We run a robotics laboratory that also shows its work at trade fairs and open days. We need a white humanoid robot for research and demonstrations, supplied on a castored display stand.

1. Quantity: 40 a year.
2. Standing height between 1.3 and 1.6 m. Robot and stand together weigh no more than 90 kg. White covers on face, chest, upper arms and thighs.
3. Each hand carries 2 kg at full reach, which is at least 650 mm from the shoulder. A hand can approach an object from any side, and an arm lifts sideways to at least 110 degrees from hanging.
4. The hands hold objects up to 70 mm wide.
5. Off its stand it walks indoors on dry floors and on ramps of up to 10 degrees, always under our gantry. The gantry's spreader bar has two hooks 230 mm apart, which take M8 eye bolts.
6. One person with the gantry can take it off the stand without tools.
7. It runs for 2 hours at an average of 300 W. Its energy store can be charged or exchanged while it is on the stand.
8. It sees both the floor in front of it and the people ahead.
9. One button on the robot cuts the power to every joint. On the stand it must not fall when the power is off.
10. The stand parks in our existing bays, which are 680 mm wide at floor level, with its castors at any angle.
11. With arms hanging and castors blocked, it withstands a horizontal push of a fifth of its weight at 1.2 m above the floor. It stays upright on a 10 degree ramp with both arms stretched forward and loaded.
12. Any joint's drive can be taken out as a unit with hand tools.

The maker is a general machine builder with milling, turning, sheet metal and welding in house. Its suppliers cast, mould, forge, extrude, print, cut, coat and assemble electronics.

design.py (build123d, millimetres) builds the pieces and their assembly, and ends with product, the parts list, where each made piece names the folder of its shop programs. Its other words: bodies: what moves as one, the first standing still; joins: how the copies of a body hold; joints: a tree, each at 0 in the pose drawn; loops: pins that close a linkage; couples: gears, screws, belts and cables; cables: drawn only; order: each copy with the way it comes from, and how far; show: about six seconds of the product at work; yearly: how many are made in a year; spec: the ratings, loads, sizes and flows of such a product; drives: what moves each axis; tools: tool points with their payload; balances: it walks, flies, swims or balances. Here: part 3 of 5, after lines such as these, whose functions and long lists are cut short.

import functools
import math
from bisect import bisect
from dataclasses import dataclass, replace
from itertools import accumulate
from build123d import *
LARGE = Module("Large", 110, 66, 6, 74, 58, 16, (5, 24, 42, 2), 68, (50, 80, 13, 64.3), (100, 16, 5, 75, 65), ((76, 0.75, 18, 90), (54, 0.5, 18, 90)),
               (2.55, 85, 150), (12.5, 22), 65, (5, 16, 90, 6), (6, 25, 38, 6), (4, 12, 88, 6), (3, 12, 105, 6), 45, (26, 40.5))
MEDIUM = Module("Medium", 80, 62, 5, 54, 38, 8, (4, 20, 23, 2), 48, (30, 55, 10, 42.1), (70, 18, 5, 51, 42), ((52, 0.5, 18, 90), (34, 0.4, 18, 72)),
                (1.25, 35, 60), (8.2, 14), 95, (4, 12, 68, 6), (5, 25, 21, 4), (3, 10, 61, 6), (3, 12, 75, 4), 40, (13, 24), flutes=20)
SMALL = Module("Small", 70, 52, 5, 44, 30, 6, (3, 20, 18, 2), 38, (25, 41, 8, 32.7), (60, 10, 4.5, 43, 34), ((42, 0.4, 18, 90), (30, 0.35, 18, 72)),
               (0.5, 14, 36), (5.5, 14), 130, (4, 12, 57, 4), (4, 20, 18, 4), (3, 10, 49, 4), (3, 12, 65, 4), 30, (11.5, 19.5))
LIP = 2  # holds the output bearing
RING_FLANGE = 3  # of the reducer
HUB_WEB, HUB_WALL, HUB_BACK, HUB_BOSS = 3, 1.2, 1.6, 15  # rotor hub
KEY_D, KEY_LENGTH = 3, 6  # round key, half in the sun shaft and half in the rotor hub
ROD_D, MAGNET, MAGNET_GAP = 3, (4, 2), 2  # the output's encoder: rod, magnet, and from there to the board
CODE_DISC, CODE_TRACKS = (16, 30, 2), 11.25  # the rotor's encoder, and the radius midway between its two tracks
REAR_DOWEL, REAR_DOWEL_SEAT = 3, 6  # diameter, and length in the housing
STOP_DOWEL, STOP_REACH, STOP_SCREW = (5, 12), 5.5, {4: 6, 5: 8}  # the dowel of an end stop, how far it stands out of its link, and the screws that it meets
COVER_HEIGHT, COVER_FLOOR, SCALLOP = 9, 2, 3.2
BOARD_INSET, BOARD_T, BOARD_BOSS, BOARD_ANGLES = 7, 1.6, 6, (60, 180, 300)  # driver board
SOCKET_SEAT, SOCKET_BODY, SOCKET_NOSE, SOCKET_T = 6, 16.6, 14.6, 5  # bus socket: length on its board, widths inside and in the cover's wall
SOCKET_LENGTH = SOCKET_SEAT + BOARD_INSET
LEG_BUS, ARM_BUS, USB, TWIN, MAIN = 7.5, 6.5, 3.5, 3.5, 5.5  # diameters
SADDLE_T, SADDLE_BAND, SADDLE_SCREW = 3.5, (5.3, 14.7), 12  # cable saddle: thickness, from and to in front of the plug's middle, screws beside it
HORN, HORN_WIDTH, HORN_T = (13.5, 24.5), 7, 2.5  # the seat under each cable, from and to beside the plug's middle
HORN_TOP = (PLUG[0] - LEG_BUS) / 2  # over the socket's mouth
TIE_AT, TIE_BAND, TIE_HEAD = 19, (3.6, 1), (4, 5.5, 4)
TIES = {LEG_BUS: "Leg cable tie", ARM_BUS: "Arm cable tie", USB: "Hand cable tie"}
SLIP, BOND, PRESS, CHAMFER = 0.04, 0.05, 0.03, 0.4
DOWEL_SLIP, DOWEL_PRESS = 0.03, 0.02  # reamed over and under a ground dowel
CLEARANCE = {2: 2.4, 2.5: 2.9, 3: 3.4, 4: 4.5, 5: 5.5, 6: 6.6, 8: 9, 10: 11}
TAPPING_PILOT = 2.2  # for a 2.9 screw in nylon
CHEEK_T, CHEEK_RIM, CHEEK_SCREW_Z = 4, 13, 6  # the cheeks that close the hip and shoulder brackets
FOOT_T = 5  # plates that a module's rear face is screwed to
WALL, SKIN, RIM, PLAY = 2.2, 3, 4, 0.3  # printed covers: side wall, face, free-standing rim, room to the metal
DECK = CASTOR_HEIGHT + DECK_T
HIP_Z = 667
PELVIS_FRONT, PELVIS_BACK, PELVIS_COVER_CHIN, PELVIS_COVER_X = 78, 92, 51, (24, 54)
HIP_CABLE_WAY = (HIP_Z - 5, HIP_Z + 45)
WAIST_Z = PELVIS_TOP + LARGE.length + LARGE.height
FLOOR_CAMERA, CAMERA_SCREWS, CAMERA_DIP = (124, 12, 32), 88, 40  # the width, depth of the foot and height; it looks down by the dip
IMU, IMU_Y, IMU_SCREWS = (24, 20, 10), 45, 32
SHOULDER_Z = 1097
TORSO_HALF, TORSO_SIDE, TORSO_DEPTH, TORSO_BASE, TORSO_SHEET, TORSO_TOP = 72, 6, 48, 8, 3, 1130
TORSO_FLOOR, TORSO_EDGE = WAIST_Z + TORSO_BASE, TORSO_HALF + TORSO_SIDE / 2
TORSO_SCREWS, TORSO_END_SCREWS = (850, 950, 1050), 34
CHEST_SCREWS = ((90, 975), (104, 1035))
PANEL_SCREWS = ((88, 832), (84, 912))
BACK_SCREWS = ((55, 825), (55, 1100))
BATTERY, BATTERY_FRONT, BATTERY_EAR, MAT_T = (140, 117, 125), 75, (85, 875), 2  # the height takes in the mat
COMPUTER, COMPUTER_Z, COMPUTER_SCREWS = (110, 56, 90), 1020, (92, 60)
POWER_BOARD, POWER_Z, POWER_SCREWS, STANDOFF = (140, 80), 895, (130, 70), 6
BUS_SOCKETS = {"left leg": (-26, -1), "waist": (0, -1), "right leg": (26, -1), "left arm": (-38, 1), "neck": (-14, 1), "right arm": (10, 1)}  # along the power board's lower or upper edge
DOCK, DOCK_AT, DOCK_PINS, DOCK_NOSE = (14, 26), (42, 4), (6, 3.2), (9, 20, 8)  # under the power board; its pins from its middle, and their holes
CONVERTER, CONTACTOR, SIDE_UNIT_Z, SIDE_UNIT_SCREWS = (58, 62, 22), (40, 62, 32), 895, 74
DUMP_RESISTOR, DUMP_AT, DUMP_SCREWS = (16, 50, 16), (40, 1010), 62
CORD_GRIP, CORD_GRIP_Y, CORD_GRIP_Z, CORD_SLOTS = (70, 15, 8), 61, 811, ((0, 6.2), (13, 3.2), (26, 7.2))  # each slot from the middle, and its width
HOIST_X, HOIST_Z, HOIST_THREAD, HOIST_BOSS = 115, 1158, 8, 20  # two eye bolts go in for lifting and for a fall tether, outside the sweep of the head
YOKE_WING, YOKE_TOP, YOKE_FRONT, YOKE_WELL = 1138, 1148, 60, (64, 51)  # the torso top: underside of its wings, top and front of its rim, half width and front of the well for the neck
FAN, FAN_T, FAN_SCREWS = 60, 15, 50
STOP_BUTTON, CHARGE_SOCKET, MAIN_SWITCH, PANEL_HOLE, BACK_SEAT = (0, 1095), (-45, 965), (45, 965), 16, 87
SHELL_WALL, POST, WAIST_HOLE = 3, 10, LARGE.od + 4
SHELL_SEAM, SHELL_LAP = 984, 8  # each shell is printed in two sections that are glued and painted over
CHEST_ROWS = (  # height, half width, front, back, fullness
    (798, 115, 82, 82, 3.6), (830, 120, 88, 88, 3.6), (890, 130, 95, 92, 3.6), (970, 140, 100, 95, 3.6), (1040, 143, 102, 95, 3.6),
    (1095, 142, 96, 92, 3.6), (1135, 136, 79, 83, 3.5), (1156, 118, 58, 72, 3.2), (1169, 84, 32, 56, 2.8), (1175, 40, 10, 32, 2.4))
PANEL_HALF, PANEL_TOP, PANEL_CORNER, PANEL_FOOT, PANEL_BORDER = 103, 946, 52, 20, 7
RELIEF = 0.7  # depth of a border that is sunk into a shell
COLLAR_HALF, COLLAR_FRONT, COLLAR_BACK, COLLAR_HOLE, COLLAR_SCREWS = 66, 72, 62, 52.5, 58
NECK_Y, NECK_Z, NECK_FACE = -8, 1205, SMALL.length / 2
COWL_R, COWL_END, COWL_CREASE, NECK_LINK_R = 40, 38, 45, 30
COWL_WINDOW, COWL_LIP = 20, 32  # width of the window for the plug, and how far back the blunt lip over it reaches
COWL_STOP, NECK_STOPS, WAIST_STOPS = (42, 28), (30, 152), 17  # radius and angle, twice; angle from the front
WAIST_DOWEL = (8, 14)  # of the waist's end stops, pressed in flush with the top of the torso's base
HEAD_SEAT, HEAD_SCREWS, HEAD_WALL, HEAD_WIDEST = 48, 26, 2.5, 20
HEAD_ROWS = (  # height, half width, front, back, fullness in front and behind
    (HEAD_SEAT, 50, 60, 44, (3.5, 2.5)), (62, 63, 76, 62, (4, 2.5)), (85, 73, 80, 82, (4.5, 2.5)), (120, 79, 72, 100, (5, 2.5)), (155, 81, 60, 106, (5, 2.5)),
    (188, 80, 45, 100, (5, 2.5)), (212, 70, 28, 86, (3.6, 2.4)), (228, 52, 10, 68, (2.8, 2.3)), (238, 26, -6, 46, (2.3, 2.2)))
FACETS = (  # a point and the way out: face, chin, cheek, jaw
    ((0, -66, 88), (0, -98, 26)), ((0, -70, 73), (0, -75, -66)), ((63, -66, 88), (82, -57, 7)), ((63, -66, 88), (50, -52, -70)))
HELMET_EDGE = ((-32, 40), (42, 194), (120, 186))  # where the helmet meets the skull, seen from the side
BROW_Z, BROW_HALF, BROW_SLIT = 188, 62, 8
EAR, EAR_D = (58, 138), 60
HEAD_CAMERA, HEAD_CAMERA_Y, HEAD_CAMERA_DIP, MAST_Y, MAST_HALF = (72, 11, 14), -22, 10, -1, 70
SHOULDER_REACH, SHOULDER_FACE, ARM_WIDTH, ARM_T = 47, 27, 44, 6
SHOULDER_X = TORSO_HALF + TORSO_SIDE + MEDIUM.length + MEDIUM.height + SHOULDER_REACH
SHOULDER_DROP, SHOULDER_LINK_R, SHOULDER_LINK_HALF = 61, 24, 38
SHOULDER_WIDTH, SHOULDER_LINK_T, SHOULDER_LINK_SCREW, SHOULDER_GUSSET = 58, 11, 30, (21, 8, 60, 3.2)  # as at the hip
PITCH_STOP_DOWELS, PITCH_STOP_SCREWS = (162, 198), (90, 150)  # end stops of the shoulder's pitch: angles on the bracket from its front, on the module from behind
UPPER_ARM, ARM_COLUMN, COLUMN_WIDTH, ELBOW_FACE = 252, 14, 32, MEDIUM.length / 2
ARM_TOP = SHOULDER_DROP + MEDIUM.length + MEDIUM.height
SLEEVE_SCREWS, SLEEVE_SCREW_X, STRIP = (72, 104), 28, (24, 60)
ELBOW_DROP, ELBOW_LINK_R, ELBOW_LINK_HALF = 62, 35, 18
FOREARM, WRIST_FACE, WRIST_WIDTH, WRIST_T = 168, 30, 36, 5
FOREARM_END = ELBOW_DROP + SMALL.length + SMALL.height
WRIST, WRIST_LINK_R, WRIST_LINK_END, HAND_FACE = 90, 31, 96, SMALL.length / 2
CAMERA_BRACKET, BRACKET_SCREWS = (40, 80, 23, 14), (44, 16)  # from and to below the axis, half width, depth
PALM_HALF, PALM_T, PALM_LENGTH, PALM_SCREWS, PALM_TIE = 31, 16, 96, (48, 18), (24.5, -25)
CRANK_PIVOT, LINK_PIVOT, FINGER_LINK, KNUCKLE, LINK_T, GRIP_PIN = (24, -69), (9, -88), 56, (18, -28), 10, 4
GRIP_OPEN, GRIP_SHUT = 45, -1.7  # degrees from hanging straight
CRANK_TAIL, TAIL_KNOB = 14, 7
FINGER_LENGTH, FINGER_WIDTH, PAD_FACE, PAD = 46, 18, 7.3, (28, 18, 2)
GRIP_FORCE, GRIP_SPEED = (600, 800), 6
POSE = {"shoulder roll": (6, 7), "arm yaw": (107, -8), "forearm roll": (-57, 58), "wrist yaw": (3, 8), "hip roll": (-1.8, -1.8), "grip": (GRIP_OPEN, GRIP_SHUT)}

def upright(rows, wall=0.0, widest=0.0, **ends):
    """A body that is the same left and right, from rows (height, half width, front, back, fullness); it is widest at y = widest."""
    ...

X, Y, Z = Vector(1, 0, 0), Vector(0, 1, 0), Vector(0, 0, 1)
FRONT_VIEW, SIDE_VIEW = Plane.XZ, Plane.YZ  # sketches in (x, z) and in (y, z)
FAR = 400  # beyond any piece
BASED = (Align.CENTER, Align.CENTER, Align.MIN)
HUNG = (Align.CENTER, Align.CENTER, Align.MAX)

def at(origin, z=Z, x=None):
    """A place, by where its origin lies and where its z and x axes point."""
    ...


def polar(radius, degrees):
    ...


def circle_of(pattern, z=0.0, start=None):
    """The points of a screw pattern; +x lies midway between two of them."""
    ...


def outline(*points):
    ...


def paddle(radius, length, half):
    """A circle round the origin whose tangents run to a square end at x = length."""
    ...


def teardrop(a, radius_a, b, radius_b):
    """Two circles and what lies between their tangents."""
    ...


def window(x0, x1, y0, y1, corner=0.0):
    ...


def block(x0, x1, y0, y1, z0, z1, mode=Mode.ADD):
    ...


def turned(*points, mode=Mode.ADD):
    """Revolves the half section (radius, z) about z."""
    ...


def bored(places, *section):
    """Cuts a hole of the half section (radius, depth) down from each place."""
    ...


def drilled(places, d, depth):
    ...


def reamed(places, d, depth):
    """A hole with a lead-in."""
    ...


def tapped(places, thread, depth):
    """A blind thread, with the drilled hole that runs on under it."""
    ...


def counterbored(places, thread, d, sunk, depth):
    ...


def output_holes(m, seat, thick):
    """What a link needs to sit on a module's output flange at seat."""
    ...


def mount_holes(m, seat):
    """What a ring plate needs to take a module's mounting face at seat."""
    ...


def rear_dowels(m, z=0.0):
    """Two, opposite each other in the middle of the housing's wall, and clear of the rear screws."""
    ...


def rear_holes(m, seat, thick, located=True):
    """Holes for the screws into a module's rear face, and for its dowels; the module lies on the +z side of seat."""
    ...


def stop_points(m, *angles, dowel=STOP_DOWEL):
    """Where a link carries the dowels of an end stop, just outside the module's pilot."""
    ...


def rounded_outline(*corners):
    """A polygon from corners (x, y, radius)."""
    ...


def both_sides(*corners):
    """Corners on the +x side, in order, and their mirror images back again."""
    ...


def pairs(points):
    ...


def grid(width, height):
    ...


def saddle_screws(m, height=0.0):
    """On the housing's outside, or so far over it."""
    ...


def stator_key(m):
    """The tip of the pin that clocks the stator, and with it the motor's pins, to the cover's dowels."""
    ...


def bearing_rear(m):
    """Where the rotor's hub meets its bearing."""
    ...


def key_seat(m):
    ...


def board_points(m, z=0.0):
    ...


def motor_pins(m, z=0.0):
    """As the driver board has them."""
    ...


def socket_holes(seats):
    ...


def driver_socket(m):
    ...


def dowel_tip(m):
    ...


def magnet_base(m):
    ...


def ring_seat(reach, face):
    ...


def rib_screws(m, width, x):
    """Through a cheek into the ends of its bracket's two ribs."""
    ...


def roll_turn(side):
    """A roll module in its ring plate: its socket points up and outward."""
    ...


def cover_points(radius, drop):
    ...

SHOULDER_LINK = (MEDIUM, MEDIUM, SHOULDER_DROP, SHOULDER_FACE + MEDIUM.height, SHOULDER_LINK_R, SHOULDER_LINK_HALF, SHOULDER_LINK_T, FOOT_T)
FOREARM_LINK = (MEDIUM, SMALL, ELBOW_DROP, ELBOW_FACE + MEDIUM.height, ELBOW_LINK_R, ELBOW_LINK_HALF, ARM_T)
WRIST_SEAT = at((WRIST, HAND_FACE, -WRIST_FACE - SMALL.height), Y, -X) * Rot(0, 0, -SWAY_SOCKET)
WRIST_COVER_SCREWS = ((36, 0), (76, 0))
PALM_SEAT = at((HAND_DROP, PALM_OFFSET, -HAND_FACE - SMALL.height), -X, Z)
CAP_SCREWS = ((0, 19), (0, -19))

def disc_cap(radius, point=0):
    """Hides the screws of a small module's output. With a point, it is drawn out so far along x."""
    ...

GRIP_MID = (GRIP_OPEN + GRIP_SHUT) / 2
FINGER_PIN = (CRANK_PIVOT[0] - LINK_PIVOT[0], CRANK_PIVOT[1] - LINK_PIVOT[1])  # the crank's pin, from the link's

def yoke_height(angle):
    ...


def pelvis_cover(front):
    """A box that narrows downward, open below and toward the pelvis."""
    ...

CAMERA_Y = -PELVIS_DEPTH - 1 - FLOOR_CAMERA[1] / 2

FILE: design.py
def make_pelvis_rear_cover():
    with BuildPart() as part:
        add(pelvis_cover(PELVIS_BACK))
        extrude(FRONT_VIEW * window(-44, 44, HIP_Z + 20, FAR + HIP_Z, 8), FAR, mode=Mode.SUBTRACT)  # cable ways
        extrude(SIDE_VIEW * window(WALL + 1 - PELVIS_BACK, 0, *HIP_CABLE_WAY, 4), FAR, both=True, mode=Mode.SUBTRACT)
    return part.part


def make_floor_camera():
    """A silver bar on the pelvis cover. Its upper front leans toward the waist, and its lenses look down from under its brow."""
    width, depth, height = FLOOR_CAMERA
    back, face = CAMERA_Y + depth / 2, Plane((0, CAMERA_Y - depth / 2, 0), X, (0, *polar(1, 180 + CAMERA_DIP)))
    with BuildPart() as part:
        extrude(SIDE_VIEW * rounded_outline((back, 0, 0), (back, height, 2), (back - 7, height, 4), (*tuple(face.from_local_coords((0, 17)))[1:], 2), (back - depth, 0, 0)), width / 2, both=True)
        extrude(FRONT_VIEW * rounded_outline(*both_sides((width / 2, 0, 0), (width / 2 - 9, height, 10))), FAR, dir=-Y, mode=Mode.INTERSECT)
        drilled([face.location * Pos(x, 8.5) for x in (-32, -10, 10, 32)], 8, 1)
        drilled([at((side * CAMERA_SCREWS / 2, CAMERA_Y, 0), -Z) for side in (1, -1)], 3, 7)
    return part.part


def eared_box(size, screws):
    """A bought unit that stands on z = 0, with a screw ear at each end of y."""
    with BuildPart() as part:
        extrude(window(-size[0] / 2, size[0] / 2, -size[1] / 2, size[1] / 2, 2), size[2])
        extrude(window(-6, 6, -screws / 2 - 4, screws / 2 + 4, 2), SKIN)
        drilled([(0, side * screws / 2, SKIN) for side in (1, -1)], CLEARANCE[3], SKIN)
    return part.part


def make_inertial_sensor():
    return eared_box((IMU[1], IMU[0], IMU[2]), IMU_SCREWS)



SHOULDER_SEAT = at((TORSO_HALF + TORSO_SIDE, 0, SHOULDER_Z), X, Y)
NECK_SEAT = at((0, NECK_Y, TORSO_TOP), Z, Y)
TORSO_OUT = TORSO_HALF + TORSO_SIDE
TORSO_ENDS = grid(2 * TORSO_EDGE, 2 * TORSO_END_SCREWS)
WAIST_STOP_ANGLES = (-90 - WAIST_STOPS, -90 + WAIST_STOPS)
NECK_STOP_POINTS = [Vector(*polar(NECK_STOPS[0], side * NECK_STOPS[1]), TORSO_TOP) + NECK_Y * Y for side in (1, -1)]
DUMP_SEAT = at((TORSO_OUT, *DUMP_AT), X, Y)


def make_torso_base():
    with BuildPart() as part:
        Box(2 * TORSO_OUT, 2 * TORSO_DEPTH, TORSO_BASE, align=BASED)
        output_holes(LARGE, Location(), TORSO_BASE)
        reamed([at(p, -Z) for p in stop_points(LARGE, *WAIST_STOP_ANGLES, dowel=WAIST_DOWEL)], WAIST_DOWEL[0] - DOWEL_PRESS, TORSO_BASE)
        drilled([(*p, TORSO_BASE) for p in TORSO_ENDS], CLEARANCE[4], TORSO_BASE)
    return part.part

def make_torso_side():
    """Its tongue rises into the top, for the shoulder module's upper dowel."""
    with BuildPart() as part:
        with BuildSketch(SIDE_VIEW.offset(TORSO_HALF)):
            add(rounded_outline(*both_sides((TORSO_DEPTH, TORSO_FLOOR, 0), (TORSO_DEPTH, TORSO_TOP, 0), (18, TORSO_TOP, 8), (7, TORSO_TOP + 10, 6))))
            for low, high in ((830, 850), (SIDE_UNIT_Z - 26, SIDE_UNIT_Z + 26), (945, 1048)):
                add(window(-32, 32, low, high, 8), mode=Mode.SUBTRACT)
        extrude(amount=TORSO_SIDE)
        rear_holes(MEDIUM, SHOULDER_SEAT, TORSO_SIDE)
        drilled([at((TORSO_OUT, 0, SIDE_UNIT_Z + side * SIDE_UNIT_SCREWS / 2), X) for side in (1, -1)], 3, TORSO_SIDE)
        drilled([DUMP_SEAT * Pos(0, side * DUMP_SCREWS / 2) for side in (1, -1)], 3, TORSO_SIDE)
        tapped([at((TORSO_EDGE, side * TORSO_DEPTH, z), side * Y) for z in TORSO_SCREWS for side in (1, -1)], 3, 7)
        tapped([at((TORSO_EDGE, y, z), way * Z) for y in (TORSO_END_SCREWS, -TORSO_END_SCREWS) for z, way in ((TORSO_FLOOR, -1), (TORSO_TOP, 1))], 4, 9.5)
    return part.part


def make_torso_top():
    """A yoke: the neck stands in its well, and its rim ties together two wings that reach over the shoulder modules to the hoist's sockets."""
    floor, (well, front) = TORSO_TOP + SMALL.plate, YOKE_WELL
    with BuildPart() as part:
        extrude(Pos(0, 0, TORSO_TOP) * rounded_outline(*both_sides((TORSO_OUT, -YOKE_FRONT, 20), (TORSO_OUT, TORSO_DEPTH, 4))), YOKE_TOP - TORSO_TOP, dir=Z)
        with BuildSketch(Plane.XY.offset(YOKE_WING)) as wings:
            Rectangle(2 * TORSO_OUT, 80)
            with PolarLocations(HOIST_X, 2):
                add(paddle(HOIST_BOSS / 2 + 1, HOIST_X - TORSO_OUT + 1, 30), rotation=180)
            fillet([v for v in wings.vertices() if abs(abs(v.X) - TORSO_OUT) < 0.01 and abs(v.Y) < 30], 10)
        extrude(amount=YOKE_TOP - YOKE_WING)
        for side in (1, -1):
            with Locations((side * HOIST_X, 0, YOKE_TOP)):
                Cylinder(HOIST_BOSS / 2, HOIST_Z - YOKE_TOP, align=BASED)
            extrude(Pos(0, 0, TORSO_TOP) * window(side * (TORSO_HALF - 2), side * (TORSO_OUT + 4), -22, 22, 5.2), 11, dir=Z, mode=Mode.SUBTRACT)  # for the side's tongue
        extrude(Pos(0, 0, floor) * window(-well, well, -front, FAR, 30), FAR, dir=Z, mode=Mode.SUBTRACT)
        extrude(Pos(0, 0, TORSO_TOP) * window(-28, 28, 32, 60, 6), SMALL.plate, dir=Z, mode=Mode.SUBTRACT)  # cable way
        mount_holes(SMALL, NECK_SEAT)
        drilled([(*p, YOKE_TOP) for p in TORSO_ENDS], CLEARANCE[4], YOKE_TOP - TORSO_TOP)
        drilled([(side * COLLAR_SCREWS, NECK_Y, floor) for side in (1, -1)], 3, SMALL.plate)
        drilled([(side * HOIST_X, 0, HOIST_Z) for side in (1, -1)], HOIST_THREAD, HOIST_Z - YOKE_WING)
        reamed([at(p, -Z) for p in NECK_STOP_POINTS], STOP_DOWEL[0] - DOWEL_PRESS, SMALL.plate)
    return part.part


FRAME_SCREWS = pairs([(TORSO_EDGE, z) for z in TORSO_SCREWS])


def moved(points, z):
    return [(x, y + z) for x, y in points]


def make_torso_front():
    """Flat, in (x, z); the battery slides in through it."""
    with BuildPart() as part:
        with BuildSketch():
            add(rounded_outline(*both_sides((95, WAIST_Z + 1, 10), (97, 980, 20), (111, 1020, 10), (111, 1043, 8), (80, 1062, 8))))
            add(window(-BATTERY[0] / 2 - 0.5, BATTERY[0] / 2 + 0.5, TORSO_FLOOR - 0.5, TORSO_FLOOR + BATTERY[2] + 1, 1), mode=Mode.SUBTRACT)
            add(window(-62, 62, 958, 1046, 12), mode=Mode.SUBTRACT)
        extrude(amount=TORSO_SHEET)
        drilled([(*p, TORSO_SHEET) for p in FRAME_SCREWS + pairs(CHEST_SCREWS)], CLEARANCE[3], TORSO_SHEET)
        drilled([(*p, TORSO_SHEET) for p in pairs([*PANEL_SCREWS, BATTERY_EAR])], 3, TORSO_SHEET)
    return part.part


def make_torso_back():
    """Flat, in (x, z); it carries computer, fan and power board."""
    with BuildPart() as part:
        with BuildSketch():
            add(rounded_outline(*both_sides((TORSO_OUT + 3, WAIST_Z + 4, 6), (TORSO_OUT + 3, 1058, 4), (TORSO_HALF - 4, 1070, 4), (TORSO_HALF - 4, TORSO_TOP - 18, 6))))
            for half, low, high in ((44, 836, 852), (54, 872, 920), (62, 942, 976), (49, 1062, TORSO_TOP)):
                add(window(-half, half, low, high, 7), mode=Mode.SUBTRACT)
        extrude(amount=TORSO_SHEET)
        drilled([(0, COMPUTER_Z, TORSO_SHEET)], FAN - 4, TORSO_SHEET)
        drilled([(*p, TORSO_SHEET) for p in FRAME_SCREWS + moved(grid(*COMPUTER_SCREWS), COMPUTER_Z)], CLEARANCE[3], TORSO_SHEET)
        drilled([(*p, TORSO_SHEET) for p in pairs(BACK_SCREWS) + moved(grid(*POWER_SCREWS), POWER_Z) + moved(grid(FAN_SCREWS, FAN_SCREWS), COMPUTER_Z)], 3, TORSO_SHEET)
    return part.part


DOCK_SEAT = at((-DOCK_AT[0], BATTERY[1] - BATTERY_FRONT, POWER_Z + DOCK_AT[1]), -Y, X)  # on the battery's back


def dock_nose(play, mode):
    """With one corner cut off, as a key."""
    wide, tall, length = DOCK_NOSE[0] / 2 + play, DOCK_NOSE[1] / 2 + play, DOCK_NOSE[2] + play
    extrude(Plane(DOCK_SEAT) * outline((-wide, -tall), (wide, -tall), (wide, tall - 4), (wide - 4, tall), (-wide, tall)), length, dir=-Y, mode=mode)


def make_battery():
    """Low enough to pass the abdomen panel's opening. It slides onto the dock, and is drawn out by the grip in its front."""
    (width, depth, height), (ear, level), frame = BATTERY, BATTERY_EAR, TORSO_DEPTH + TORSO_SHEET
    with BuildPart() as part:
        extrude(FRONT_VIEW.offset(BATTERY_FRONT) * window(-width / 2, width / 2, TORSO_FLOOR + MAT_T, TORSO_FLOOR + height, 4), -depth)
        extrude(FRONT_VIEW.offset(frame) * window(-ear - 5, ear + 5, level - 8, level + 8, 4), SKIN)
        drilled([at((side * ear, -frame - SKIN, level), -Y) for side in (1, -1)], CLEARANCE[3], SKIN)
        extrude(FRONT_VIEW.offset(BATTERY_FRONT) * window(-42, 42, level - 12, level + 10, 6), -SKIN, mode=Mode.SUBTRACT)
        extrude(FRONT_VIEW.offset(BATTERY_FRONT - SKIN) * window(-42, 42, level - 12, level + 22, 6), -16, mode=Mode.SUBTRACT)
        dock_nose(0.2, Mode.SUBTRACT)
    return part.part


def make_battery_dock():
    """Soldered under the power board. The half in the battery floats, and finds the nose."""
    with BuildPart() as part:
        extrude(Plane(DOCK_SEAT).offset(-1) * window(-DOCK[0] / 2, DOCK[0] / 2, -DOCK[1] / 2, DOCK[1] / 2, 1), TORSO_DEPTH + TORSO_SHEET + STANDOFF - DOCK_SEAT.position.Y - 1, dir=Y)
        with Locations(DOCK_SEAT):
            Box(*DOCK_NOSE[:2], 1, align=HUNG)
        dock_nose(0, Mode.ADD)
    return part.part


def make_battery_mat():
    """Keeps the battery off the heads of the waist's screws, and leaves them free for a key."""
    with BuildPart() as part:
        with BuildSketch():
            RectangleRounded(BATTERY[0] - 10, 2 * TORSO_DEPTH - 16, 6)
            Circle(LARGE.flange / 2, mode=Mode.SUBTRACT)
        extrude(amount=MAT_T)
    return part.part


def make_cord_grip():
    """Holds the five cables that cross the waist, so that they don't pull on their plugs."""
    width, depth, thick = CORD_GRIP
    with BuildPart() as part:
        with BuildSketch():
            add(window(-width / 2, width / 2, 0, depth))
            for x, slot in sorted(set(pairs(CORD_SLOTS))):
                with Locations((x, CORD_GRIP_Y - TORSO_DEPTH - TORSO_SHEET + 5)):
                    SlotCenterToCenter(10, slot, rotation=90, mode=Mode.SUBTRACT)
        extrude(amount=thick)
    return part.part


def make_computer():
    """Its finned back lies on z = 0."""
    width, depth, height = COMPUTER
    with BuildPart() as part:
        extrude(window(-width / 2, width / 2, -height / 2, height / 2, 6), depth)
        with GridLocations(8, 0, 9, 1):
            Box(5, height, 14, align=BASED, mode=Mode.SUBTRACT)
        drilled([at((*p, 0), -Z) for p in grid(*COMPUTER_SCREWS)], 3, 7)
    return part.part


def make_converter():
    return eared_box(CONVERTER, SIDE_UNIT_SCREWS)


def make_contactor():
    return eared_box(CONTACTOR, SIDE_UNIT_SCREWS)


def make_dump_resistor():
    return eared_box(DUMP_RESISTOR, DUMP_SCREWS)


POWER_SOCKETS = {bus: Location((x, edge * (POWER_BOARD[1] / 2 - SOCKET_SEAT), BOARD_T), edge * 90) for bus, (x, edge) in BUS_SOCKETS.items()}


def make_power_board():
    with BuildPart() as part:
        Box(*POWER_BOARD, BOARD_T, align=BASED)
        drilled([(*p, BOARD_T) for p in grid(*POWER_SCREWS)], 3.2, BOARD_T)
        drilled([(DOCK_AT[0], DOCK_AT[1] + side * DOCK_PINS[0], BOARD_T) for side in (1, -1)], DOCK_PINS[1], BOARD_T)
        socket_holes(POWER_SOCKETS.values())
    return part.part


def make_fan_frame():
    with BuildPart() as part:
        extrude(window(-FAN / 2, FAN / 2, -FAN / 2, FAN / 2, 4), FAN_T)
        Hole(FAN / 2 - 1.5)
        Cylinder(14, 2.4, align=BASED)
        with PolarLocations(FAN / 3 + 1, 3):
            Box(17, 3, 2.4, align=BASED)
        Cylinder(1.5, 10, align=BASED)
        drilled([(*p, FAN_T) for p in grid(FAN_SCREWS, FAN_SCREWS)], CLEARANCE[3], FAN_T)
    return part.part


def make_fan_rotor():
    with BuildPart() as part:
        turned((1.55, 2.6), (14, 2.6), (14, FAN_T - 1), (0, FAN_T - 1), (0, 10.1), (1.55, 10.1))
        with PolarLocations(20, 7):
            with Locations((0, 0, 8.5)):
                Box(14, 12, 1, rotation=(40, 0, 0))
    return part.part


def panel_unit(*front):
    """A bought unit in a round panel hole, from the half section of what stands in front of the panel."""
    with BuildPart() as part:
        turned(*front, (PANEL_HOLE / 2, 0), (PANEL_HOLE / 2, -12), (6.5, -12), (6.5, -22), (0, -22))
    return part.part


def make_stop_button():
    return panel_unit((0, 22), (9, 21.5), (14, 19), (15, 15), (15, 12), (6.5, 11), (6.5, 5), (10, 5), (10, 0))


def make_main_switch():
    return panel_unit((0, 4), (6, 4), (6, 2), (9, 2), (10, 0))


def make_charge_socket():
    return panel_unit((0, -4), (6, -4), (6, 5), (7.5, 5), (7.5, 2), (10, 2), (10, 0))


# ---- Torso shells ----

CHEST_END = {"start": (8, "flat")}


@functools.cache
def torso_skin(side):
    return upright(CHEST_ROWS, side=side, **CHEST_END) - upright(CHEST_ROWS, SHELL_WALL, side=side, **CHEST_END)


def shell_post(x, z, side):
    """From the frame's front (side 1) or back out into the shell's wall."""
    return at((x, -side * (TORSO_DEPTH + TORSO_SHEET), z), -side * Y) * Solid.make_cylinder(POST / 2, 60) & upright(CHEST_ROWS, SHELL_WALL / 2, side=side, **CHEST_END)


def panel_shape(grow):
    low = CHEST_ROWS[0][0] - 4 - (grow if grow > 0 else 2 * grow)
    plan = rounded_outline(*both_sides((PANEL_HALF + 2 + grow, low, PANEL_FOOT + grow), (PANEL_HALF - 4 + grow, PANEL_TOP + grow, PANEL_CORNER + grow)))
    return Solid.extrude((FRONT_VIEW.offset(TORSO_DEPTH - 8 - grow) * plan).face(), -100 * Y)


def collar_shape(grow):
    plan = rounded_outline(*both_sides((COLLAR_HALF - 9 + grow, -COLLAR_FRONT - grow, 22), (COLLAR_HALF + 2 + grow, NECK_Y, 60), (COLLAR_HALF - 6 + grow, COLLAR_BACK + grow, 30)))
    return Solid.extrude((Pos(0, 0, TORSO_TOP - 10) * plan).face(), 100 * Z)


def torso_shell(side, upper):
    """One section of the front or the back; the lower one laps inside the upper."""
    below = lambda z: Solid.make_box(FAR, FAR, FAR, Plane((-FAR / 2, -FAR / 2, z - FAR)))
    core = upright(CHEST_ROWS, SHELL_WALL / 2, side=side, **CHEST_END)
    with BuildPart() as part:
        add(torso_skin(side))
        if upper:
            add(below(SHELL_SEAM), mode=Mode.SUBTRACT)
            add(core & below(SHELL_SEAM + SHELL_LAP), mode=Mode.SUBTRACT)
        else:
            add(below(SHELL_SEAM + SHELL_LAP), mode=Mode.INTERSECT)
            add(Pos(0, 0, FAR) * below(SHELL_SEAM) - core, mode=Mode.SUBTRACT)
        add(collar_shape(PLAY), mode=Mode.SUBTRACT)
        with Locations(at((0, 0, SHOULDER_Z), X)):
            Cylinder(MEDIUM.od / 2 + 2, FAR, mode=Mode.SUBTRACT)
        if upper:
            drilled([(x, 0, NECK_Z) for x in (HOIST_X, -HOIST_X)], HOIST_BOSS + 4, NECK_Z - YOKE_WING)
        drilled([(0, 0, WAIST_Z + 5)], WAIST_HOLE, 20)
    return part.part


def chest_posts(point):
    """For screws from behind the frame."""
    for x, z in pairs([point]):
        add(shell_post(x, z, 1))
        drilled([at((x, -TORSO_DEPTH - TORSO_SHEET, z), Y)], TAPPING_PILOT, 12)


def make_chest_shell():
    with BuildPart() as part:
        add(torso_shell(1, True))
        chest_posts(CHEST_SCREWS[1])
    return part.part


def make_lower_chest_shell():
    with BuildPart() as part:
        add(torso_shell(1, False))
        add(panel_shape(PLAY), mode=Mode.SUBTRACT)
        chest_posts(CHEST_SCREWS[0])
    return part.part


def screw_wells(points, side):
    for x, z in points:
        add(shell_post(x, z, side))
        counterbored([at((x, -side * (TORSO_DEPTH + TORSO_SHEET + 60), z), -side * Y)], 3, 6.2, 60 - FOOT_T, 60)


def make_abdomen_panel():
    """The battery's door, with a raised border."""
    with BuildPart() as part:
        add(torso_skin(1) & panel_shape(0))
        add(panel_shape(-PANEL_BORDER) - upright(CHEST_ROWS, RELIEF, side=1, **CHEST_END), mode=Mode.SUBTRACT)
        drilled([(0, 0, WAIST_Z + 5)], WAIST_HOLE, 20)
        screw_wells(pairs(PANEL_SCREWS), 1)
    return part.part


def vents(level, count):
    with BuildSketch(FRONT_VIEW.offset(-70), mode=Mode.PRIVATE) as slots:
        with Locations((0, level)):
            with GridLocations(0, 9, 1, count):
                SlotOverall(70, 4)
    extrude(slots.sketch, 40, dir=Y, mode=Mode.SUBTRACT)


def panel_seat(x, z, radius):
    """A sunk, flat seat in the back for a switch or socket."""
    add(at((x, BACK_SEAT - SKIN, z), Y) * Solid.make_cylinder(radius + WALL, 20) & upright(CHEST_ROWS, SHELL_WALL / 2, side=-1, **CHEST_END))
    bored([at((x, BACK_SEAT + 20, z), Y)], (radius, 0), (radius, 20), (PANEL_HOLE / 2 + 0.2, 20), (PANEL_HOLE / 2 + 0.2, 30))


def make_back_shell():
    """With the fan's inlet and the stop button's seat."""
    with BuildPart() as part:
        add(torso_shell(-1, True))
        screw_wells(pairs(BACK_SCREWS[1:]), -1)
        panel_seat(*STOP_BUTTON, 19)
        vents(COMPUTER_Z, 6)
        for side in (1, -1):  # cables to the arms
            extrude(SIDE_VIEW.offset(side * 110) * window(30, 56, SHOULDER_Z + 22, SHOULDER_Z + 44, 8), side * 60, mode=Mode.SUBTRACT)
    return part.part


def make_lower_back_shell():
    """With the air's outlet and seats for main switch and charge socket."""
    with BuildPart() as part:
        add(torso_shell(-1, False))
        screw_wells(pairs(BACK_SCREWS[:1]), -1)
        for seat in (MAIN_SWITCH, CHARGE_SOCKET):
            panel_seat(*seat, 13)
        vents(POWER_Z, 4)
        extrude(Pos(0, 0, WAIST_Z) * window(-40, 40, 30, 74, 8), -20, mode=Mode.SUBTRACT)  # cables to the pelvis
    return part.part


def make_collar():
    seat = TORSO_TOP + SMALL.plate
    with BuildPart() as part:
        add((upright(CHEST_ROWS, **CHEST_END) & collar_shape(0)) - upright(CHEST_ROWS, SHELL_WALL, **CHEST_END))
        for side in (1, -1):
            add(Pos(side * COLLAR_SCREWS, NECK_Y, seat) * Solid.make_cylinder(POST / 2, 60) & upright(CHEST_ROWS, SHELL_WALL / 2, **CHEST_END))
            counterbored([(side * COLLAR_SCREWS, NECK_Y, seat + 60)], 3, 6.2, 60 - SKIN, 60)
        drilled([(0, NECK_Y, NECK_Z)], 2 * COLLAR_HOLE, 100)
        extrude(window(-30, 30, 0, COLLAR_BACK - 6, 10), NECK_Z, mode=Mode.SUBTRACT)  # cable way
    return part.part


# ---- Neck and head, about the neck's pitch axis ----


def make_neck_cowl():
    """A barrel over the pitch module, on that module's rear screws, with a skirt down into the collar. A limp head comes to rest on its ridges."""
    rear, skirt = NECK_FACE - SMALL.length, 56
    with BuildPart() as part:
        with BuildSketch(SIDE_VIEW.offset(-COWL_END)):
            add(teardrop((0, 0), COWL_R, (0, -skirt + 26), 26))
            add(teardrop((0, 0), COWL_R, (9 - COWL_CREASE, 4), 9))
            add(teardrop((0, 0), COWL_R, polar(*COWL_STOP), 5))
        extrude(amount=COWL_END + NECK_FACE - 1)
        fillet(part.edges().group_by(Axis.X)[0], 8)
        extrude(SIDE_VIEW.offset(rear) * teardrop((0, 0), COWL_R - 3, (0, -skirt + 26), 23), FAR, mode=Mode.SUBTRACT)
        extrude(SIDE_VIEW.offset(-COWL_END + WALL) * teardrop((0, 0), 20, (0, -skirt + 26), 16), FAR, mode=Mode.SUBTRACT)
        counterbored([at((-COWL_END, y, z), -X) for y, z, _ in circle_of(SMALL.rear)], 3, 6.2, COWL_END + rear - FOOT_T, COWL_END + rear)
        block(rear, rear + COWL_WINDOW, 0, COWL_CREASE, -HORN[1] - 8, HORN[1] + 0.5, Mode.SUBTRACT)  # for the plug and its saddle
        block(rear, rear + COWL_WINDOW, COWL_LIP, COWL_CREASE, 0, COWL_R, Mode.SUBTRACT)
        Cylinder(COLLAR_HOLE - 0.5, FAR, mode=Mode.INTERSECT)  # the collar passes over it
    return part.part


def make_head_bracket():
    offset = NECK_FACE + SMALL.height
    with BuildPart() as part:
        extrude(paddle(NECK_LINK_R, HEAD_SEAT - FOOT_T, 24), WRIST_T)
        extrude(at((HEAD_SEAT, 0, -offset), X, Z) * paddle(24, offset + WRIST_T, 24), -FOOT_T)
        output_holes(SMALL, Location(), WRIST_T)
        drilled([at((HEAD_SEAT, y, z - offset), X) for y, z in grid(HEAD_SCREWS, HEAD_SCREWS)], 4, FOOT_T)
        drilled([(*p, WRIST_T) for p in CAP_SCREWS], 3, WRIST_T)
    return part.part


def make_neck_cap():
    return disc_cap(NECK_LINK_R)


@functools.cache
def head_form(wall):
    """The head, set in by wall: a round skull, cut to the flat face and its bevels."""
    form = upright(HEAD_ROWS, wall, HEAD_WIDEST, start=(5, "flat"), end=(3, "dome"))
    for (x, y, z), (i, j, k) in FACETS:
        for side in {1, -1 if x else 1}:
            form = form.split(Plane((side * x, y, z), z_dir=(side * i, j, k)).offset(-wall), keep=Keep.BOTTOM)
    return form


def helmet_side():
    return Solid.extrude((SIDE_VIEW.offset(-FAR / 2) * outline(*HELMET_EDGE, (120, FAR), (-120, FAR), (-120, HELMET_EDGE[0][1]))).face(), FAR * X)


FACE_PLANE = Plane(FACETS[0][0], x_dir=X, z_dir=FACETS[0][1])
BROW = FACE_PLANE.location * Pos(0, (BROW_Z - FACETS[0][0][2]) / FACE_PLANE.y_dir.Z, 0)
HELMET_SCREW = (MAST_Y + 4, BROW_Z - 20)
HEAD_CAMERA_SEAT = Pos(0, HEAD_CAMERA_Y, BROW_Z + 3) * Rot(HEAD_CAMERA_DIP, 0, 0) * at((0, 0, 0), -Y, Z)


def make_helmet():
    with BuildPart() as part:
        add((head_form(0) & helmet_side()) - head_form(HEAD_WALL))
        extrude(BROW * window(-BROW_HALF, BROW_HALF, -BROW_SLIT / 2, BROW_SLIT / 2, 2), 8, both=True, mode=Mode.SUBTRACT)
        for side in (1, -1):
            add(at((side * MAST_HALF, *HELMET_SCREW), side * X) * Solid.make_cylinder(POST / 2, 20) & head_form(HEAD_WALL / 2))
            counterbored([at((side * (MAST_HALF + 20), *HELMET_SCREW), side * X)], 3, 6.2, 20 - SKIN, 20)
    return part.part


def make_brow_window():
    """It lies in the slit, just under the face, so that the camera can stand close behind it."""
    with BuildPart() as part:
        extrude(window(BOND - BROW_HALF, BROW_HALF - BOND, BOND - BROW_SLIT / 2, BROW_SLIT / 2 - BOND, 2), 1.5)
    return part.part


def make_skull():
    """The black back of the head, with a mast for the camera and the helmet."""
    floor, ear = HEAD_SEAT + FOOT_T, HEAD_CAMERA[0] / 2 + 5
    with BuildPart() as part:
        add(head_form(0) - helmet_side() - head_form(HEAD_WALL))
        for side in (1, -1):  # ears
            add((Pos(side * 1.5, 0, 0) * head_form(0) & at((0, *EAR), side * X) * Solid.make_cylinder(EAR_D / 2, FAR)) - head_form(HEAD_WALL / 2))
        block(-28, 28, -20, 20, HEAD_SEAT + 1, floor)
        with BuildSketch(FRONT_VIEW.offset(-MAST_Y)):
            add(outline(*both_sides((28, floor), (34, HELMET_SCREW[1] - 24), (MAST_HALF, HELMET_SCREW[1] - 6), (MAST_HALF, HELMET_SCREW[1] + 6), (ear + 5, BROW_Z + 13))))
            add(window(-20, 20, floor + 10, HELMET_SCREW[1] - 8, 8), mode=Mode.SUBTRACT)
        extrude(amount=8, dir=Y)
        drilled([(*p, floor) for p in grid(HEAD_SCREWS, HEAD_SCREWS)], CLEARANCE[4], FOOT_T)
        posts = [HEAD_CAMERA_SEAT * Pos(0, side * ear) for side in (1, -1)]
        with Locations(*posts):
            Cylinder(4, MAST_Y + 4 - HEAD_CAMERA_Y, align=HUNG)
        drilled(posts, TAPPING_PILOT, 12)
        drilled([at((side * MAST_HALF, *HELMET_SCREW), side * X) for side in (1, -1)], TAPPING_PILOT, 12)
        drilled([(0, 32, floor + 6)], 10, 14)  # cable way
    return part.part


def make_head_camera():
    """Its back lies on z = 0."""
    with BuildPart() as part:
        add(eared_box((HEAD_CAMERA[2], HEAD_CAMERA[0], HEAD_CAMERA[1]), HEAD_CAMERA[0] + 10))
        drilled([(0, y, HEAD_CAMERA[1]) for y in (-25, -8, 12, 25)], 5, 0.5)
    return part.part


# ---- Where every copy stands, what it moves with, and the order in which it goes in ----

GROUND = Pos(0, 0, DECK)
PLACES, BODIES, JOINS, JOINTS, COUPLES, LOOPS, DRIVES, TOOLS, PORTS, FRAMES = {}, {"stand": []}, [], [], [], [], [], [], {}, {"stand": GROUND, "torso": GROUND}
SEATS, SADDLES = {}, {}  # of each joint: its module with its place, and its cable saddle
CAP, SUNK, BUTTON = "Cap screw", "Countersunk screw", "Button screw"
BACK = GROUND * at((0, TORSO_DEPTH, 0), Y, -X)  # the torso's frame, seen from behind
POWER_SEAT = BACK * Pos(0, POWER_Z, TORSO_SHEET + STANDOFF)
MOUTH = Pos(SOCKET_LENGTH, 0, SOCKET_T / 2)  # of a bus socket, from its seat on a board
LEG_CHAIN = {"hip pitch": -1, "hip roll": -1, "hip yaw": -1, "knee": -1, "upper ankle crank": 1, "lower ankle crank": -1}  # the boot by which the bus comes in
ARM_CHAIN = {"shoulder pitch": 1, "shoulder roll": -1, "arm yaw": -1, "elbow": 1, "forearm roll": 1, "wrist pitch": 1, "wrist yaw": -1}
INLETS = {"waist": 1, "neck yaw": 1, "neck pitch": 1, **{  # both wrists are alike, not mirrored
    f"{side} {joint}": lane * (1 if "wrist" in joint else mirror) for joint, lane in (LEG_CHAIN | ARM_CHAIN).items() for side, mirror in (("left", 1), ("right", -1))}}


def spot(frame, point=(0, 0, 0)):
    return [round(v, 4) for v in (frame * Pos(point)).position]


def way(frame, direction=Z):
    return [round(v, 6) for v in (frame * Pos(direction)).position - frame.position]


def put(piece, link, place):
    PLACES.setdefault(piece, []).append(place)
    BODIES.setdefault(link, []).append(copy := f"{piece}-{len(PLACES[piece])}")
    return copy


def step(copies, frame=None, direction=Z, travel=60):
    """Copies that go in from that direction of the frame; with no frame, the first of a group."""
    copies = [copies] if isinstance(copies, str) else copies
    return {"put": copies, "from": way(frame, direction), "travel": travel} if frame else {"put": copies}


def group(name, steps, *coming):
    return [{"group": name, "steps": steps}, step("@" + name, *coming)]


def screwed(kind, thread, length, link, frame, points):
    """Screws whose heads bear at these points of the frame, and which are driven down its z. Cap screws are of class 12.9, the others 10.9; in metal they get medium threadlocker."""
    return step([put(f"{kind} M{thread}x{length}", link, frame * Pos(p)) for p in points], frame, Z, length + 2)


def tapping(link, frame, points):
    return step([put("Tapping screw", link, frame * Pos(p)) for p in points], frame, Z, 15)


def hinge(name, parent, child, frame, axis, limits=None, pose=0, **more):
    JOINTS.append({"name": name, "type": "hinge", "on": parent, "moves": child, "at": spot(frame), "axis": way(frame, axis), **more})
    if limits:
        JOINTS[-1]["range"] = [limit - pose for limit in limits]


def turn(name, parent, child, frame, axis, limits, pose=0):
    """A hinge of the robot; gives the frame of the link that it moves, as posed."""
    hinge(name, parent, child, frame, axis, limits, pose)
    FRAMES[child] = frame * Location((0, 0, 0), axis, pose)
    return FRAMES[child]


def module(m, joint, parent, child, seat, out, closed=True, located=False, saddle=True, **drive):
    """The steps that build one joint module with its mounting face at seat and its output face at out. Where a bracket takes its rear, the bracket's screws close it, and long dowels locate it."""
    size, rotor_link, stack = m.name, joint + " rotor", seat * Pos(0, 0, -m.stack_front - m.motor[1])
    turning, board_seat = out * Pos(0, 0, -m.height), seat * Pos(0, 0, COVER_HEIGHT - m.length) * Rot(180, 0, 0)
    bearing_z, mouth, rear_length = -LIP - m.bearing[2], board_seat * driver_socket(m) * MOUTH, 20 if located else 12
    case, seal, outer = put(f"{m.case} housing", parent, seat), put(f"{size} output seal", parent, seat), put(f"{size} crossed roller outer ring", parent, seat * Pos(0, 0, bearing_z))
    ring, laminations, windings = put(f"{size} reducer ring gear", parent, seat), put(f"{size} motor stator", parent, stack), put(f"{size} motor windings", parent, stack)
    race, cover, board = put("Rotor bearing outer ring", parent, seat * Pos(0, 0, bearing_rear(m))), put(f"{m.case} rear cover", parent, seat), put(f"{size} driver board", parent, board_seat)
    socket, gap_pad = put("Bus socket", parent, mouth), put(f"{size} thermal pad", parent, board_seat * Pos(0, 0, BOARD_T))
    pin_sockets = [put("Motor pin socket", parent, board_seat * Pos(p)) for p in motor_pins(m)]
    locators = [put(f"Dowel {REAR_DOWEL}x{rear_length}", parent, board_seat * Pos(x, -y, -REAR_DOWEL_SEAT)) for x, y, _ in rear_dowels(m)]
    inner, carrier, flange = put(f"{size} crossed roller inner ring", child, turning * Pos(0, 0, bearing_z)), put(f"{size} reducer planet carrier", child, turning), put(f"{size} output flange", child, turning)
    drivers = [put("Dowel {}x{}".format(*m.dowels), child, turning * Pos(p)) for p in circle_of(m.dowels, dowel_tip(m), 0)]
    rod, magnet = put(f"{size} encoder rod", child, turning * Pos(0, 0, magnet_base(m))), put("Output encoder magnet", child, turning * Pos(0, 0, magnet_base(m) - MAGNET[1]))
    sun, cone, hub = put(f"{size} reducer sun shaft", rotor_link, seat), put("Rotor bearing inner ring", rotor_link, seat * Pos(0, 0, bearing_rear(m))), put(f"{size} rotor hub", rotor_link, seat)
    rotor, disc = put(f"{size} motor rotor", rotor_link, seat * Pos(0, 0, -m.rotor_end)), put("Rotor code disc", rotor_link, seat * Pos(0, 0, -m.rotor_end - HUB_BACK - CODE_DISC[2]))
    key, stator_pin = put(f"Key pin {KEY_D}x{KEY_LENGTH}", rotor_link, seat * key_seat(m)), put(f"Key pin {KEY_D}x{KEY_LENGTH}", parent, seat * stator_key(m))
    JOINS.extend([*pair, "press"] for pair in ((seal, case), (stator_pin, case), (inner, carrier), (flange, inner), *((pin, carrier) for pin in drivers), *((pin, case) for pin in locators)))
    JOINS.extend([part, board, "solder"] for part in (socket, *pin_sockets))
    JOINS.append([gap_pad, cover, "glue"])  # it sticks by its own tack
    JOINS.extend([*pair, "glue"] for pair in ((outer, case), (laminations, case), (race, ring), (cone, sun), (hub, sun), (key, hub), (key, sun), (rotor, hub), (disc, hub), (rod, carrier), (magnet, rod)))  # retaining compound, which lets go when heated; epoxy for the magnets
    own = next(j for j in JOINTS if j["name"] == joint)
    JOINTS.append({"name": rotor_link, "type": "hinge", "on": parent, "moves": rotor_link, "at": spot(seat), "axis": own["axis"]})
    COUPLES.append({"follows": rotor_link, "drive": joint, "ratio": m.ratio, "between": [sun, carrier], "unit": True})
    DRIVES.append({"joint": joint, "by": [laminations, rotor], "rated": m.torque[1], "peak": m.torque[2], "speed": 6 * m.rpm, "brake": False, **drive})
    PORTS[joint], SEATS[joint] = (parent, mouth), (m, seat)
    rear = (seat, -Z, m.length + 20)
    output = [step(carrier), step([outer, inner], seat, Z, 20), step(drivers, seat, Z, 30), step(flange, seat, Z, 25)]  # pressed together on the bench, with the carrier on an anvil
    steps = [step(case), *group(joint + " output", output, *rear), step([ring, sun], *rear), screwed(CAP, *m.ring[:2], parent, seat * Rot(180, 0, 0), circle_of(m.ring, m.seat + RING_FLANGE, 0)),
             step([race, cone], *rear), step(seal, seat, Z, 20), step(stator_pin, seat, X, 10), step([laminations, windings], *rear),
             *group(rotor_link, [step(hub), step(rotor, seat, Z, 40), step(disc, seat, -Z, 10)], *rear), step(key, seat, -Z, 15), step(rod, *rear), step(magnet, seat, -Z, 15), step(locators, seat, -Z, 10)]
    driver = group(joint + " driver", [step(board), step(socket, board_seat, Z, 10), step(pin_sockets, board_seat, -Z, 10)], seat, Z, 20)
    steps += group(joint + " lid", [step(cover), step(gap_pad, seat, Z, 15), *driver, screwed(CAP, 2, 5, parent, seat, board_points(m, COVER_HEIGHT - m.length))], seat, -Z, 20)  # guided by the dowels, it plugs onto the motor's pins
    if closed:
        steps.append(screwed(CAP, *m.rear[:2], parent, seat * Rot(180, 0, 0), circle_of(m.rear, m.length - SCALLOP)))
    return steps + saddled(joint) if saddle else steps


def saddled(joint):
    link, (m, seat) = PORTS[joint][0], SEATS[joint]
    SADDLES[joint] = put(f"{m.name} cable saddle", link, seat)
    return [step(SADDLES[joint], seat, X, 20), *(screwed(BUTTON, 3, 8, link, seat * place, [(0, 0, 0)]) for place in saddle_screws(m, SADDLE_T - 0.2))]


def tied(joint):
    """The diameter of the cable that is tied at each boot of a module's plug: every one that crosses a joint."""
    d, lane = LEG_BUS if joint.split(" ", 1)[-1] in LEG_CHAIN else ARM_BUS, INLETS[joint]
    coming = {} if "lower ankle" in joint else {lane: d}
    going = {} if "ankle" in joint or joint in ("waist", "neck pitch") else {-lane: USB if "wrist yaw" in joint else d}
    return coming | going


def tie_seat(joint, lane):
    return PORTS[joint][1] * Pos(HORN_TOP, lane * TIE_AT, 0) * Rot(180, 0, 0)

def plugged(joint):
    """The bus is plugged in, and tied down on the saddle."""
    link, mouth = PORTS[joint]
    ties = [put(TIES[d], link, tie_seat(joint, lane)) for lane, d in tied(joint).items()]
    JOINS.extend([tie, SADDLES[joint], "tie"] for tie in ties)
    return [step(put("Bus plug", link, mouth), mouth, X, 7), *({"put": [tie], "in_place": "tied"} for tie in ties)]


def stop_screws(m, link, seat, *angles):
    """Their heads stand on the mounting face, in the way of the next link's dowel."""
    return screwed(CAP, m.mount[0], STOP_SCREW[m.mount[0]], link, seat, [(*polar(m.mount[2] / 2, angle), 0) for angle in angles])


def with_stops(piece, m, link, out, *angles, dowel=STOP_DOWEL, reach=STOP_REACH):
    """The steps that press an end stop's dowels into a link. They stop the joint just beyond its range."""
    copy, dowels = put(piece, link, out), [put("Dowel {}x{}".format(*dowel), link, out * Pos(x, y, -reach)) for x, y, _ in stop_points(m, *angles, dowel=dowel)]
    JOINS.extend([pin, copy, "press"] for pin in dowels)
    return [step(copy), step(dowels, out, -Z, 10)]


def front_screws(m, link, seat):
    return screwed(SUNK, *m.mount[:2], link, seat, circle_of(m.mount, m.plate))


def rear_screws(m, link, seat, grip=FOOT_T, kind=CAP):
    return screwed(kind, m.rear[0], m.rear[1] if m.boss else 20, link, seat * Rot(180, 0, 0), circle_of(m.rear, m.length + grip))


def output_screws(m, link, out, thick, length=None):
    return screwed(SUNK, m.output[0], length or m.output[1], link, out, circle_of(m.output, thick))


def front_mounted(m, joint, parent, child, seat, out, saddle=True):
    """A module goes into its ring plate from behind."""
    return [*group(joint + " module", module(m, joint, parent, child, seat, out, saddle=saddle), seat, -Z, m.length + 30), front_screws(m, parent, seat)]


def rear_mounted(m, joint, parent, child, seat, out, grip=FOOT_T, kind=CAP):
    return [*group(joint + " module", module(m, joint, parent, child, seat, out, False, True), seat, Z, 30), rear_screws(m, parent, seat, grip, kind)]


def covered(piece, link, place, points, height, length=8):
    """A cover that goes on along its z, and its countersunk screws."""
    return [step(put(piece, link, place), place, Z, 110), screwed("Cover screw", 3, length, link, place, [(*p, height) for p in points])]


def boxed(m, cheek, joint, parent, child, bracket, out, reach, face, width, side):
    """A roll module goes into its bracket from behind. The cheek's screws close it, and tie it to the bracket's ribs."""
    seat, back = bracket * ring_seat(reach, face) * roll_turn(side), face - m.length
    place = bracket * Pos(back - CHEEK_T / 2, 0, 0) * Rot(0, 0, 90 - 90 * side) * Pos(CHEEK_T / 2, 0, 0)
    return [*group(joint + " module", module(m, joint, parent, child, seat, out, False), seat, -Z, m.length + 30), front_screws(m, parent, seat), *plugged(joint),
            step(put(cheek, parent, place), seat, -Z, 15), rear_screws(m, parent, seat, CHEEK_T),
            step([put("{} M{}x{}".format(CAP, *m.mount), parent, bracket * p) for p in rib_screws(m, width, back - CHEEK_T)], seat, -Z, 20)]


def gripper(name, hand, palm, angle):
    """A linear servo moves the yoke; the yoke swings both cranks; the links keep the fingers parallel."""
    halves = [put("Palm half", hand, palm * Rot(0, 0, spin)) for spin in (0, 180)]
    case, yoke_link, lift = put("Gripper servo case", hand, palm), f"{name} gripper yoke", Pos(0, 0, yoke_height(angle))
    rod, yoke = put("Gripper servo rod", yoke_link, palm * lift), put("Gripper yoke", yoke_link, palm * lift * FRONT_VIEW.location)
    JOINTS.append({"name": f"{name} grip", "type": "slide", "on": hand, "moves": yoke_link, "at": spot(palm * lift), "axis": way(palm),
                   "range": [yoke_height(limit) - yoke_height(angle) for limit in (GRIP_OPEN, GRIP_SHUT)]})
    DRIVES.append({"joint": f"{name} grip", "by": [case, rod], "rated": GRIP_FORCE[0], "peak": GRIP_FORCE[1], "speed": GRIP_SPEED, "brake": False})
    pins, fingers = [], []
    for spin, which in ((0, "first"), (180, "second")):
        flat, crank_link, follower_link, finger_link = palm * Rot(0, 0, spin) * FRONT_VIEW.location, *(f"{name} {which} {what}" for what in ("crank", "link", "finger"))
        crank, follower = flat * Pos(*CRANK_PIVOT) * Rot(0, 0, angle), flat * Pos(*LINK_PIVOT) * Rot(0, 0, angle)
        finger = follower * Pos(0, -FINGER_LINK) * Rot(0, 0, -angle)
        hinge(crank_link, hand, crank_link, crank, Z)
        hinge(follower_link, hand, follower_link, follower, Z)
        hinge(finger_link, crank_link, finger_link, finger * Pos(*FINGER_PIN), Z)
        LOOPS.append({"between": [finger_link, follower_link], "at": spot(finger), "axis": way(finger)})
        LOOPS.append({"between": [yoke_link, crank_link], "type": "slot", "at": spot(crank, polar(CRANK_TAIL, 180 - GRIP_MID)), "axis": way(flat), "along": way(flat, X)})
        pins += [put("Pivot pin 4x20", hand, pivot * Pos(0, 0, -10)) for pivot in (crank, follower)]
        tip, pad = put("Gripper finger", finger_link, finger), put("Finger pad", finger_link, finger * at((PAD[2] - PAD_FACE, PAD[0] / 2 - FINGER_LENGTH, 0), -X, Y))
        knuckles = [put("Finger pin 4x18", finger_link, finger * Pos(*p, -FINGER_WIDTH / 2)) for p in ((0, 0), FINGER_PIN)]
        JOINS.extend([[pad, tip, "glue"], *([pin, tip, "press"] for pin in knuckles)])
        fingers.append([step(tip), step(pad, finger, -X, 10), step(put("Gripper crank", crank_link, crank), finger, Y, 40), step(put("Gripper link", follower_link, follower), finger, -X + Y, 25), step(knuckles, finger, Z, 22)])
    JOINS.extend([pin, halves[0], "glue"] for pin in pins)  # retaining compound; the other half slips over them
    TOOLS.append({"on": pad, "at": spot(finger, (-PAD_FACE, PAD[0] / 2 - FINGER_LENGTH, 0)), "payload_kg": 2})
    PORTS[f"{name} grip"] = (hand, palm)
    side = (palm, -Y, 30)
    return [step(halves[0]), step(pins, *side), *group(f"{name} servo", [step([case, rod]), step(yoke, palm, -Z, 15)], *side),
            *group(f"{name} first finger", fingers[0], *side), *group(f"{name} second finger", fingers[1], *side), step(halves[1], *side),
            *(screwed(CAP, 3, 20, hand, palm * Rot(0, 0, spin) * at((PALM_TIE[0], PALM_T - 4, PALM_TIE[1]), Y), [(0, 0, 0)]) for spin in (0, 180))]


def arm(side):
    """The steps for the shoulder pitch module, and for all that hangs on it."""
    name, pose = "left" if side > 0 else "right", {key: both[side > 0] for key, both in POSE.items()}
    shoulder, upper, middle, lower, wrist, knuckle, hand = (f"{name} {what}" for what in ("shoulder", "shoulder link", "upper arm", "forearm", "wrist", "wrist link", "hand"))
    pitch, roll, yaw, elbow, twist, nod, sway = (f"{name} {what}" for what in ("shoulder pitch", "shoulder roll", "arm yaw", "elbow", "forearm roll", "wrist pitch", "wrist yaw"))
    f1 = turn(pitch, "torso", shoulder, GROUND * Pos(side * SHOULDER_X, 0, SHOULDER_Z), -X, (-60, 170))
    f2 = turn(roll, shoulder, upper, f1, -side * Y, (-10, 130), pose["shoulder roll"])
    f3 = turn(yaw, upper, middle, f2, Z, (-110, 110), pose["arm yaw"])
    f4 = turn(elbow, middle, lower, f3 * Pos(0, 0, -UPPER_ARM), -X, (-5, 125))
    f5 = turn(twist, lower, wrist, f4 * Rot(0, 0, 180), Z, (-110, 110), pose["forearm roll"])
    f6 = turn(nod, wrist, knuckle, f5 * Pos(0, 0, -FOREARM), X, (-90, 90))
    f7 = turn(sway, knuckle, hand, f6 * Pos(0, 0, -WRIST), -Y, (-60, 60), pose["wrist yaw"])
    out1, out2 = f1 * at((-side * SHOULDER_REACH, 0, 0), side * X, -Y), f2 * at((0, -SHOULDER_LINK[3], 0), -Y, -Z)
    out3, out4 = f3 * at((0, 0, -ARM_TOP), -Z, side * X), f4 * at((side * FOREARM_LINK[3], 0, 0), side * X, -Z)
    out5, out6, out7 = f5 * at((0, 0, -FOREARM_END), -Z, X), f6 * at((WRIST_FACE + SMALL.height, 0, 0), X, -Z), f7 * at((0, HAND_FACE + SMALL.height, 0), Y, -Z)
    palm, sleeve = out7 * PALM_SEAT, f3 * Pos(0, 0, -UPPER_ARM)
    hand_steps = [step(put("Hand link", hand, out7)), *group(f"{name} gripper", gripper(name, hand, palm, pose["grip"]), palm, -Z, 20), screwed(CAP, 3, 12, hand, palm, [(*p, FOOT_T) for p in grid(*PALM_SCREWS)])]
    twist_seat, yaw_seat = f4 * at((0, 0, -ELBOW_DROP - SMALL.length), -Z, Y), f2 * at((0, 0, -SHOULDER_DROP - MEDIUM.length), -Z, Y)
    knuckle_steps = [step(put("Wrist link", knuckle, out6)), *front_mounted(SMALL, sway, knuckle, hand, out6 * WRIST_SEAT, out7), *plugged(sway),
                     *group(hand, hand_steps, out7, Z, 90), output_screws(SMALL, hand, out7, WRIST_T), *covered("Wrist cap", hand, out7, CAP_SCREWS, WRIST_T + SKIN),
                     step(put("Camera bracket", hand, out7), out7, Z, 20), screwed(CAP, 3, 8, hand, out7, [(BRACKET_SCREWS[0] - 3, y, WRIST_T + SKIN) for y in (BRACKET_SCREWS[1], -BRACKET_SCREWS[1])])]
    lower_steps = [step(put("Forearm link", lower, out4)), *rear_mounted(SMALL, twist, lower, wrist, twist_seat, out5), *plugged(twist), stop_screws(SMALL, lower, twist_seat, 45, 135),
                   *group(f"{name} wrist bracket", with_stops("Wrist bracket", SMALL, wrist, out5, 0), out5, Z, 20), output_screws(SMALL, wrist, out5, WRIST_T),
                   *front_mounted(SMALL, nod, wrist, knuckle, f5 * at((WRIST_FACE, 0, -FOREARM), X, -Y), out6), *plugged(nod),
                   *group(knuckle, knuckle_steps, out6, Z, 90), output_screws(SMALL, knuckle, out6, WRIST_T), *covered("Wrist cover", knuckle, out6, WRIST_COVER_SCREWS, WRIST_T + 2 * SKIN - 1, 10)]
    upper_steps = [step(put("Shoulder link", upper, out2)), *rear_mounted(MEDIUM, yaw, upper, middle, yaw_seat, out3), *plugged(yaw), stop_screws(MEDIUM, upper, yaw_seat, 90 * side - 120, 90 * side + 120),
                   *group(f"{name} upper arm frame", with_stops("Upper arm frame", MEDIUM, middle, out3, 0), out3, Z, 20), output_screws(MEDIUM, middle, out3, ARM_T),
                   *front_mounted(MEDIUM, elbow, middle, lower, sleeve * at((side * ELBOW_FACE, 0, 0), side * X, Z), out4), *plugged(elbow),
                   *group(lower, lower_steps, out4, Z, 100), output_screws(MEDIUM, lower, out4, ARM_T), *covered("Forearm cover", lower, out4, cover_points(ELBOW_LINK_R, ELBOW_DROP), ARM_T + SKIN)]
    for piece, out in (("Front sleeve", -Y), ("Rear sleeve", Y)):
        upper_steps += [step(put(piece, middle, sleeve), sleeve, out, 50),
                        screwed(CAP, 3, 10, middle, sleeve * at(side * SLEEVE_SCREW_X * X + out * (COLUMN_WIDTH / 2 + SKIN), out, Z), [(z, 0, 0) for z in SLEEVE_SCREWS])]
    pitch_seat = GROUND * at((side * (TORSO_OUT + MEDIUM.length), 0, SHOULDER_Z), side * X, Y)
    pitch_steps = rear_mounted(MEDIUM, pitch, "torso", shoulder, pitch_seat, out1, TORSO_SIDE)
    return [*pitch_steps, *plugged(pitch), stop_screws(MEDIUM, "torso", pitch_seat, *(side * angle for angle in PITCH_STOP_SCREWS))], [
        *group(f"{name} shoulder bracket", with_stops("Shoulder bracket", MEDIUM, shoulder, out1, *PITCH_STOP_DOWELS), out1, Z, 20), output_screws(MEDIUM, shoulder, out1, ARM_T),
        *boxed(MEDIUM, "Shoulder cheek", roll, shoulder, upper, out1, out2, SHOULDER_REACH, SHOULDER_FACE, SHOULDER_WIDTH, side),
        *group(f"{name} arm", upper_steps, out2, Z, 120), output_screws(MEDIUM, upper, out2, SHOULDER_LINK_T, SHOULDER_LINK_SCREW),
        *covered("Shoulder cover", upper, out2, cover_points(SHOULDER_LINK_R, SHOULDER_DROP), SHOULDER_LINK_T + SKIN)]
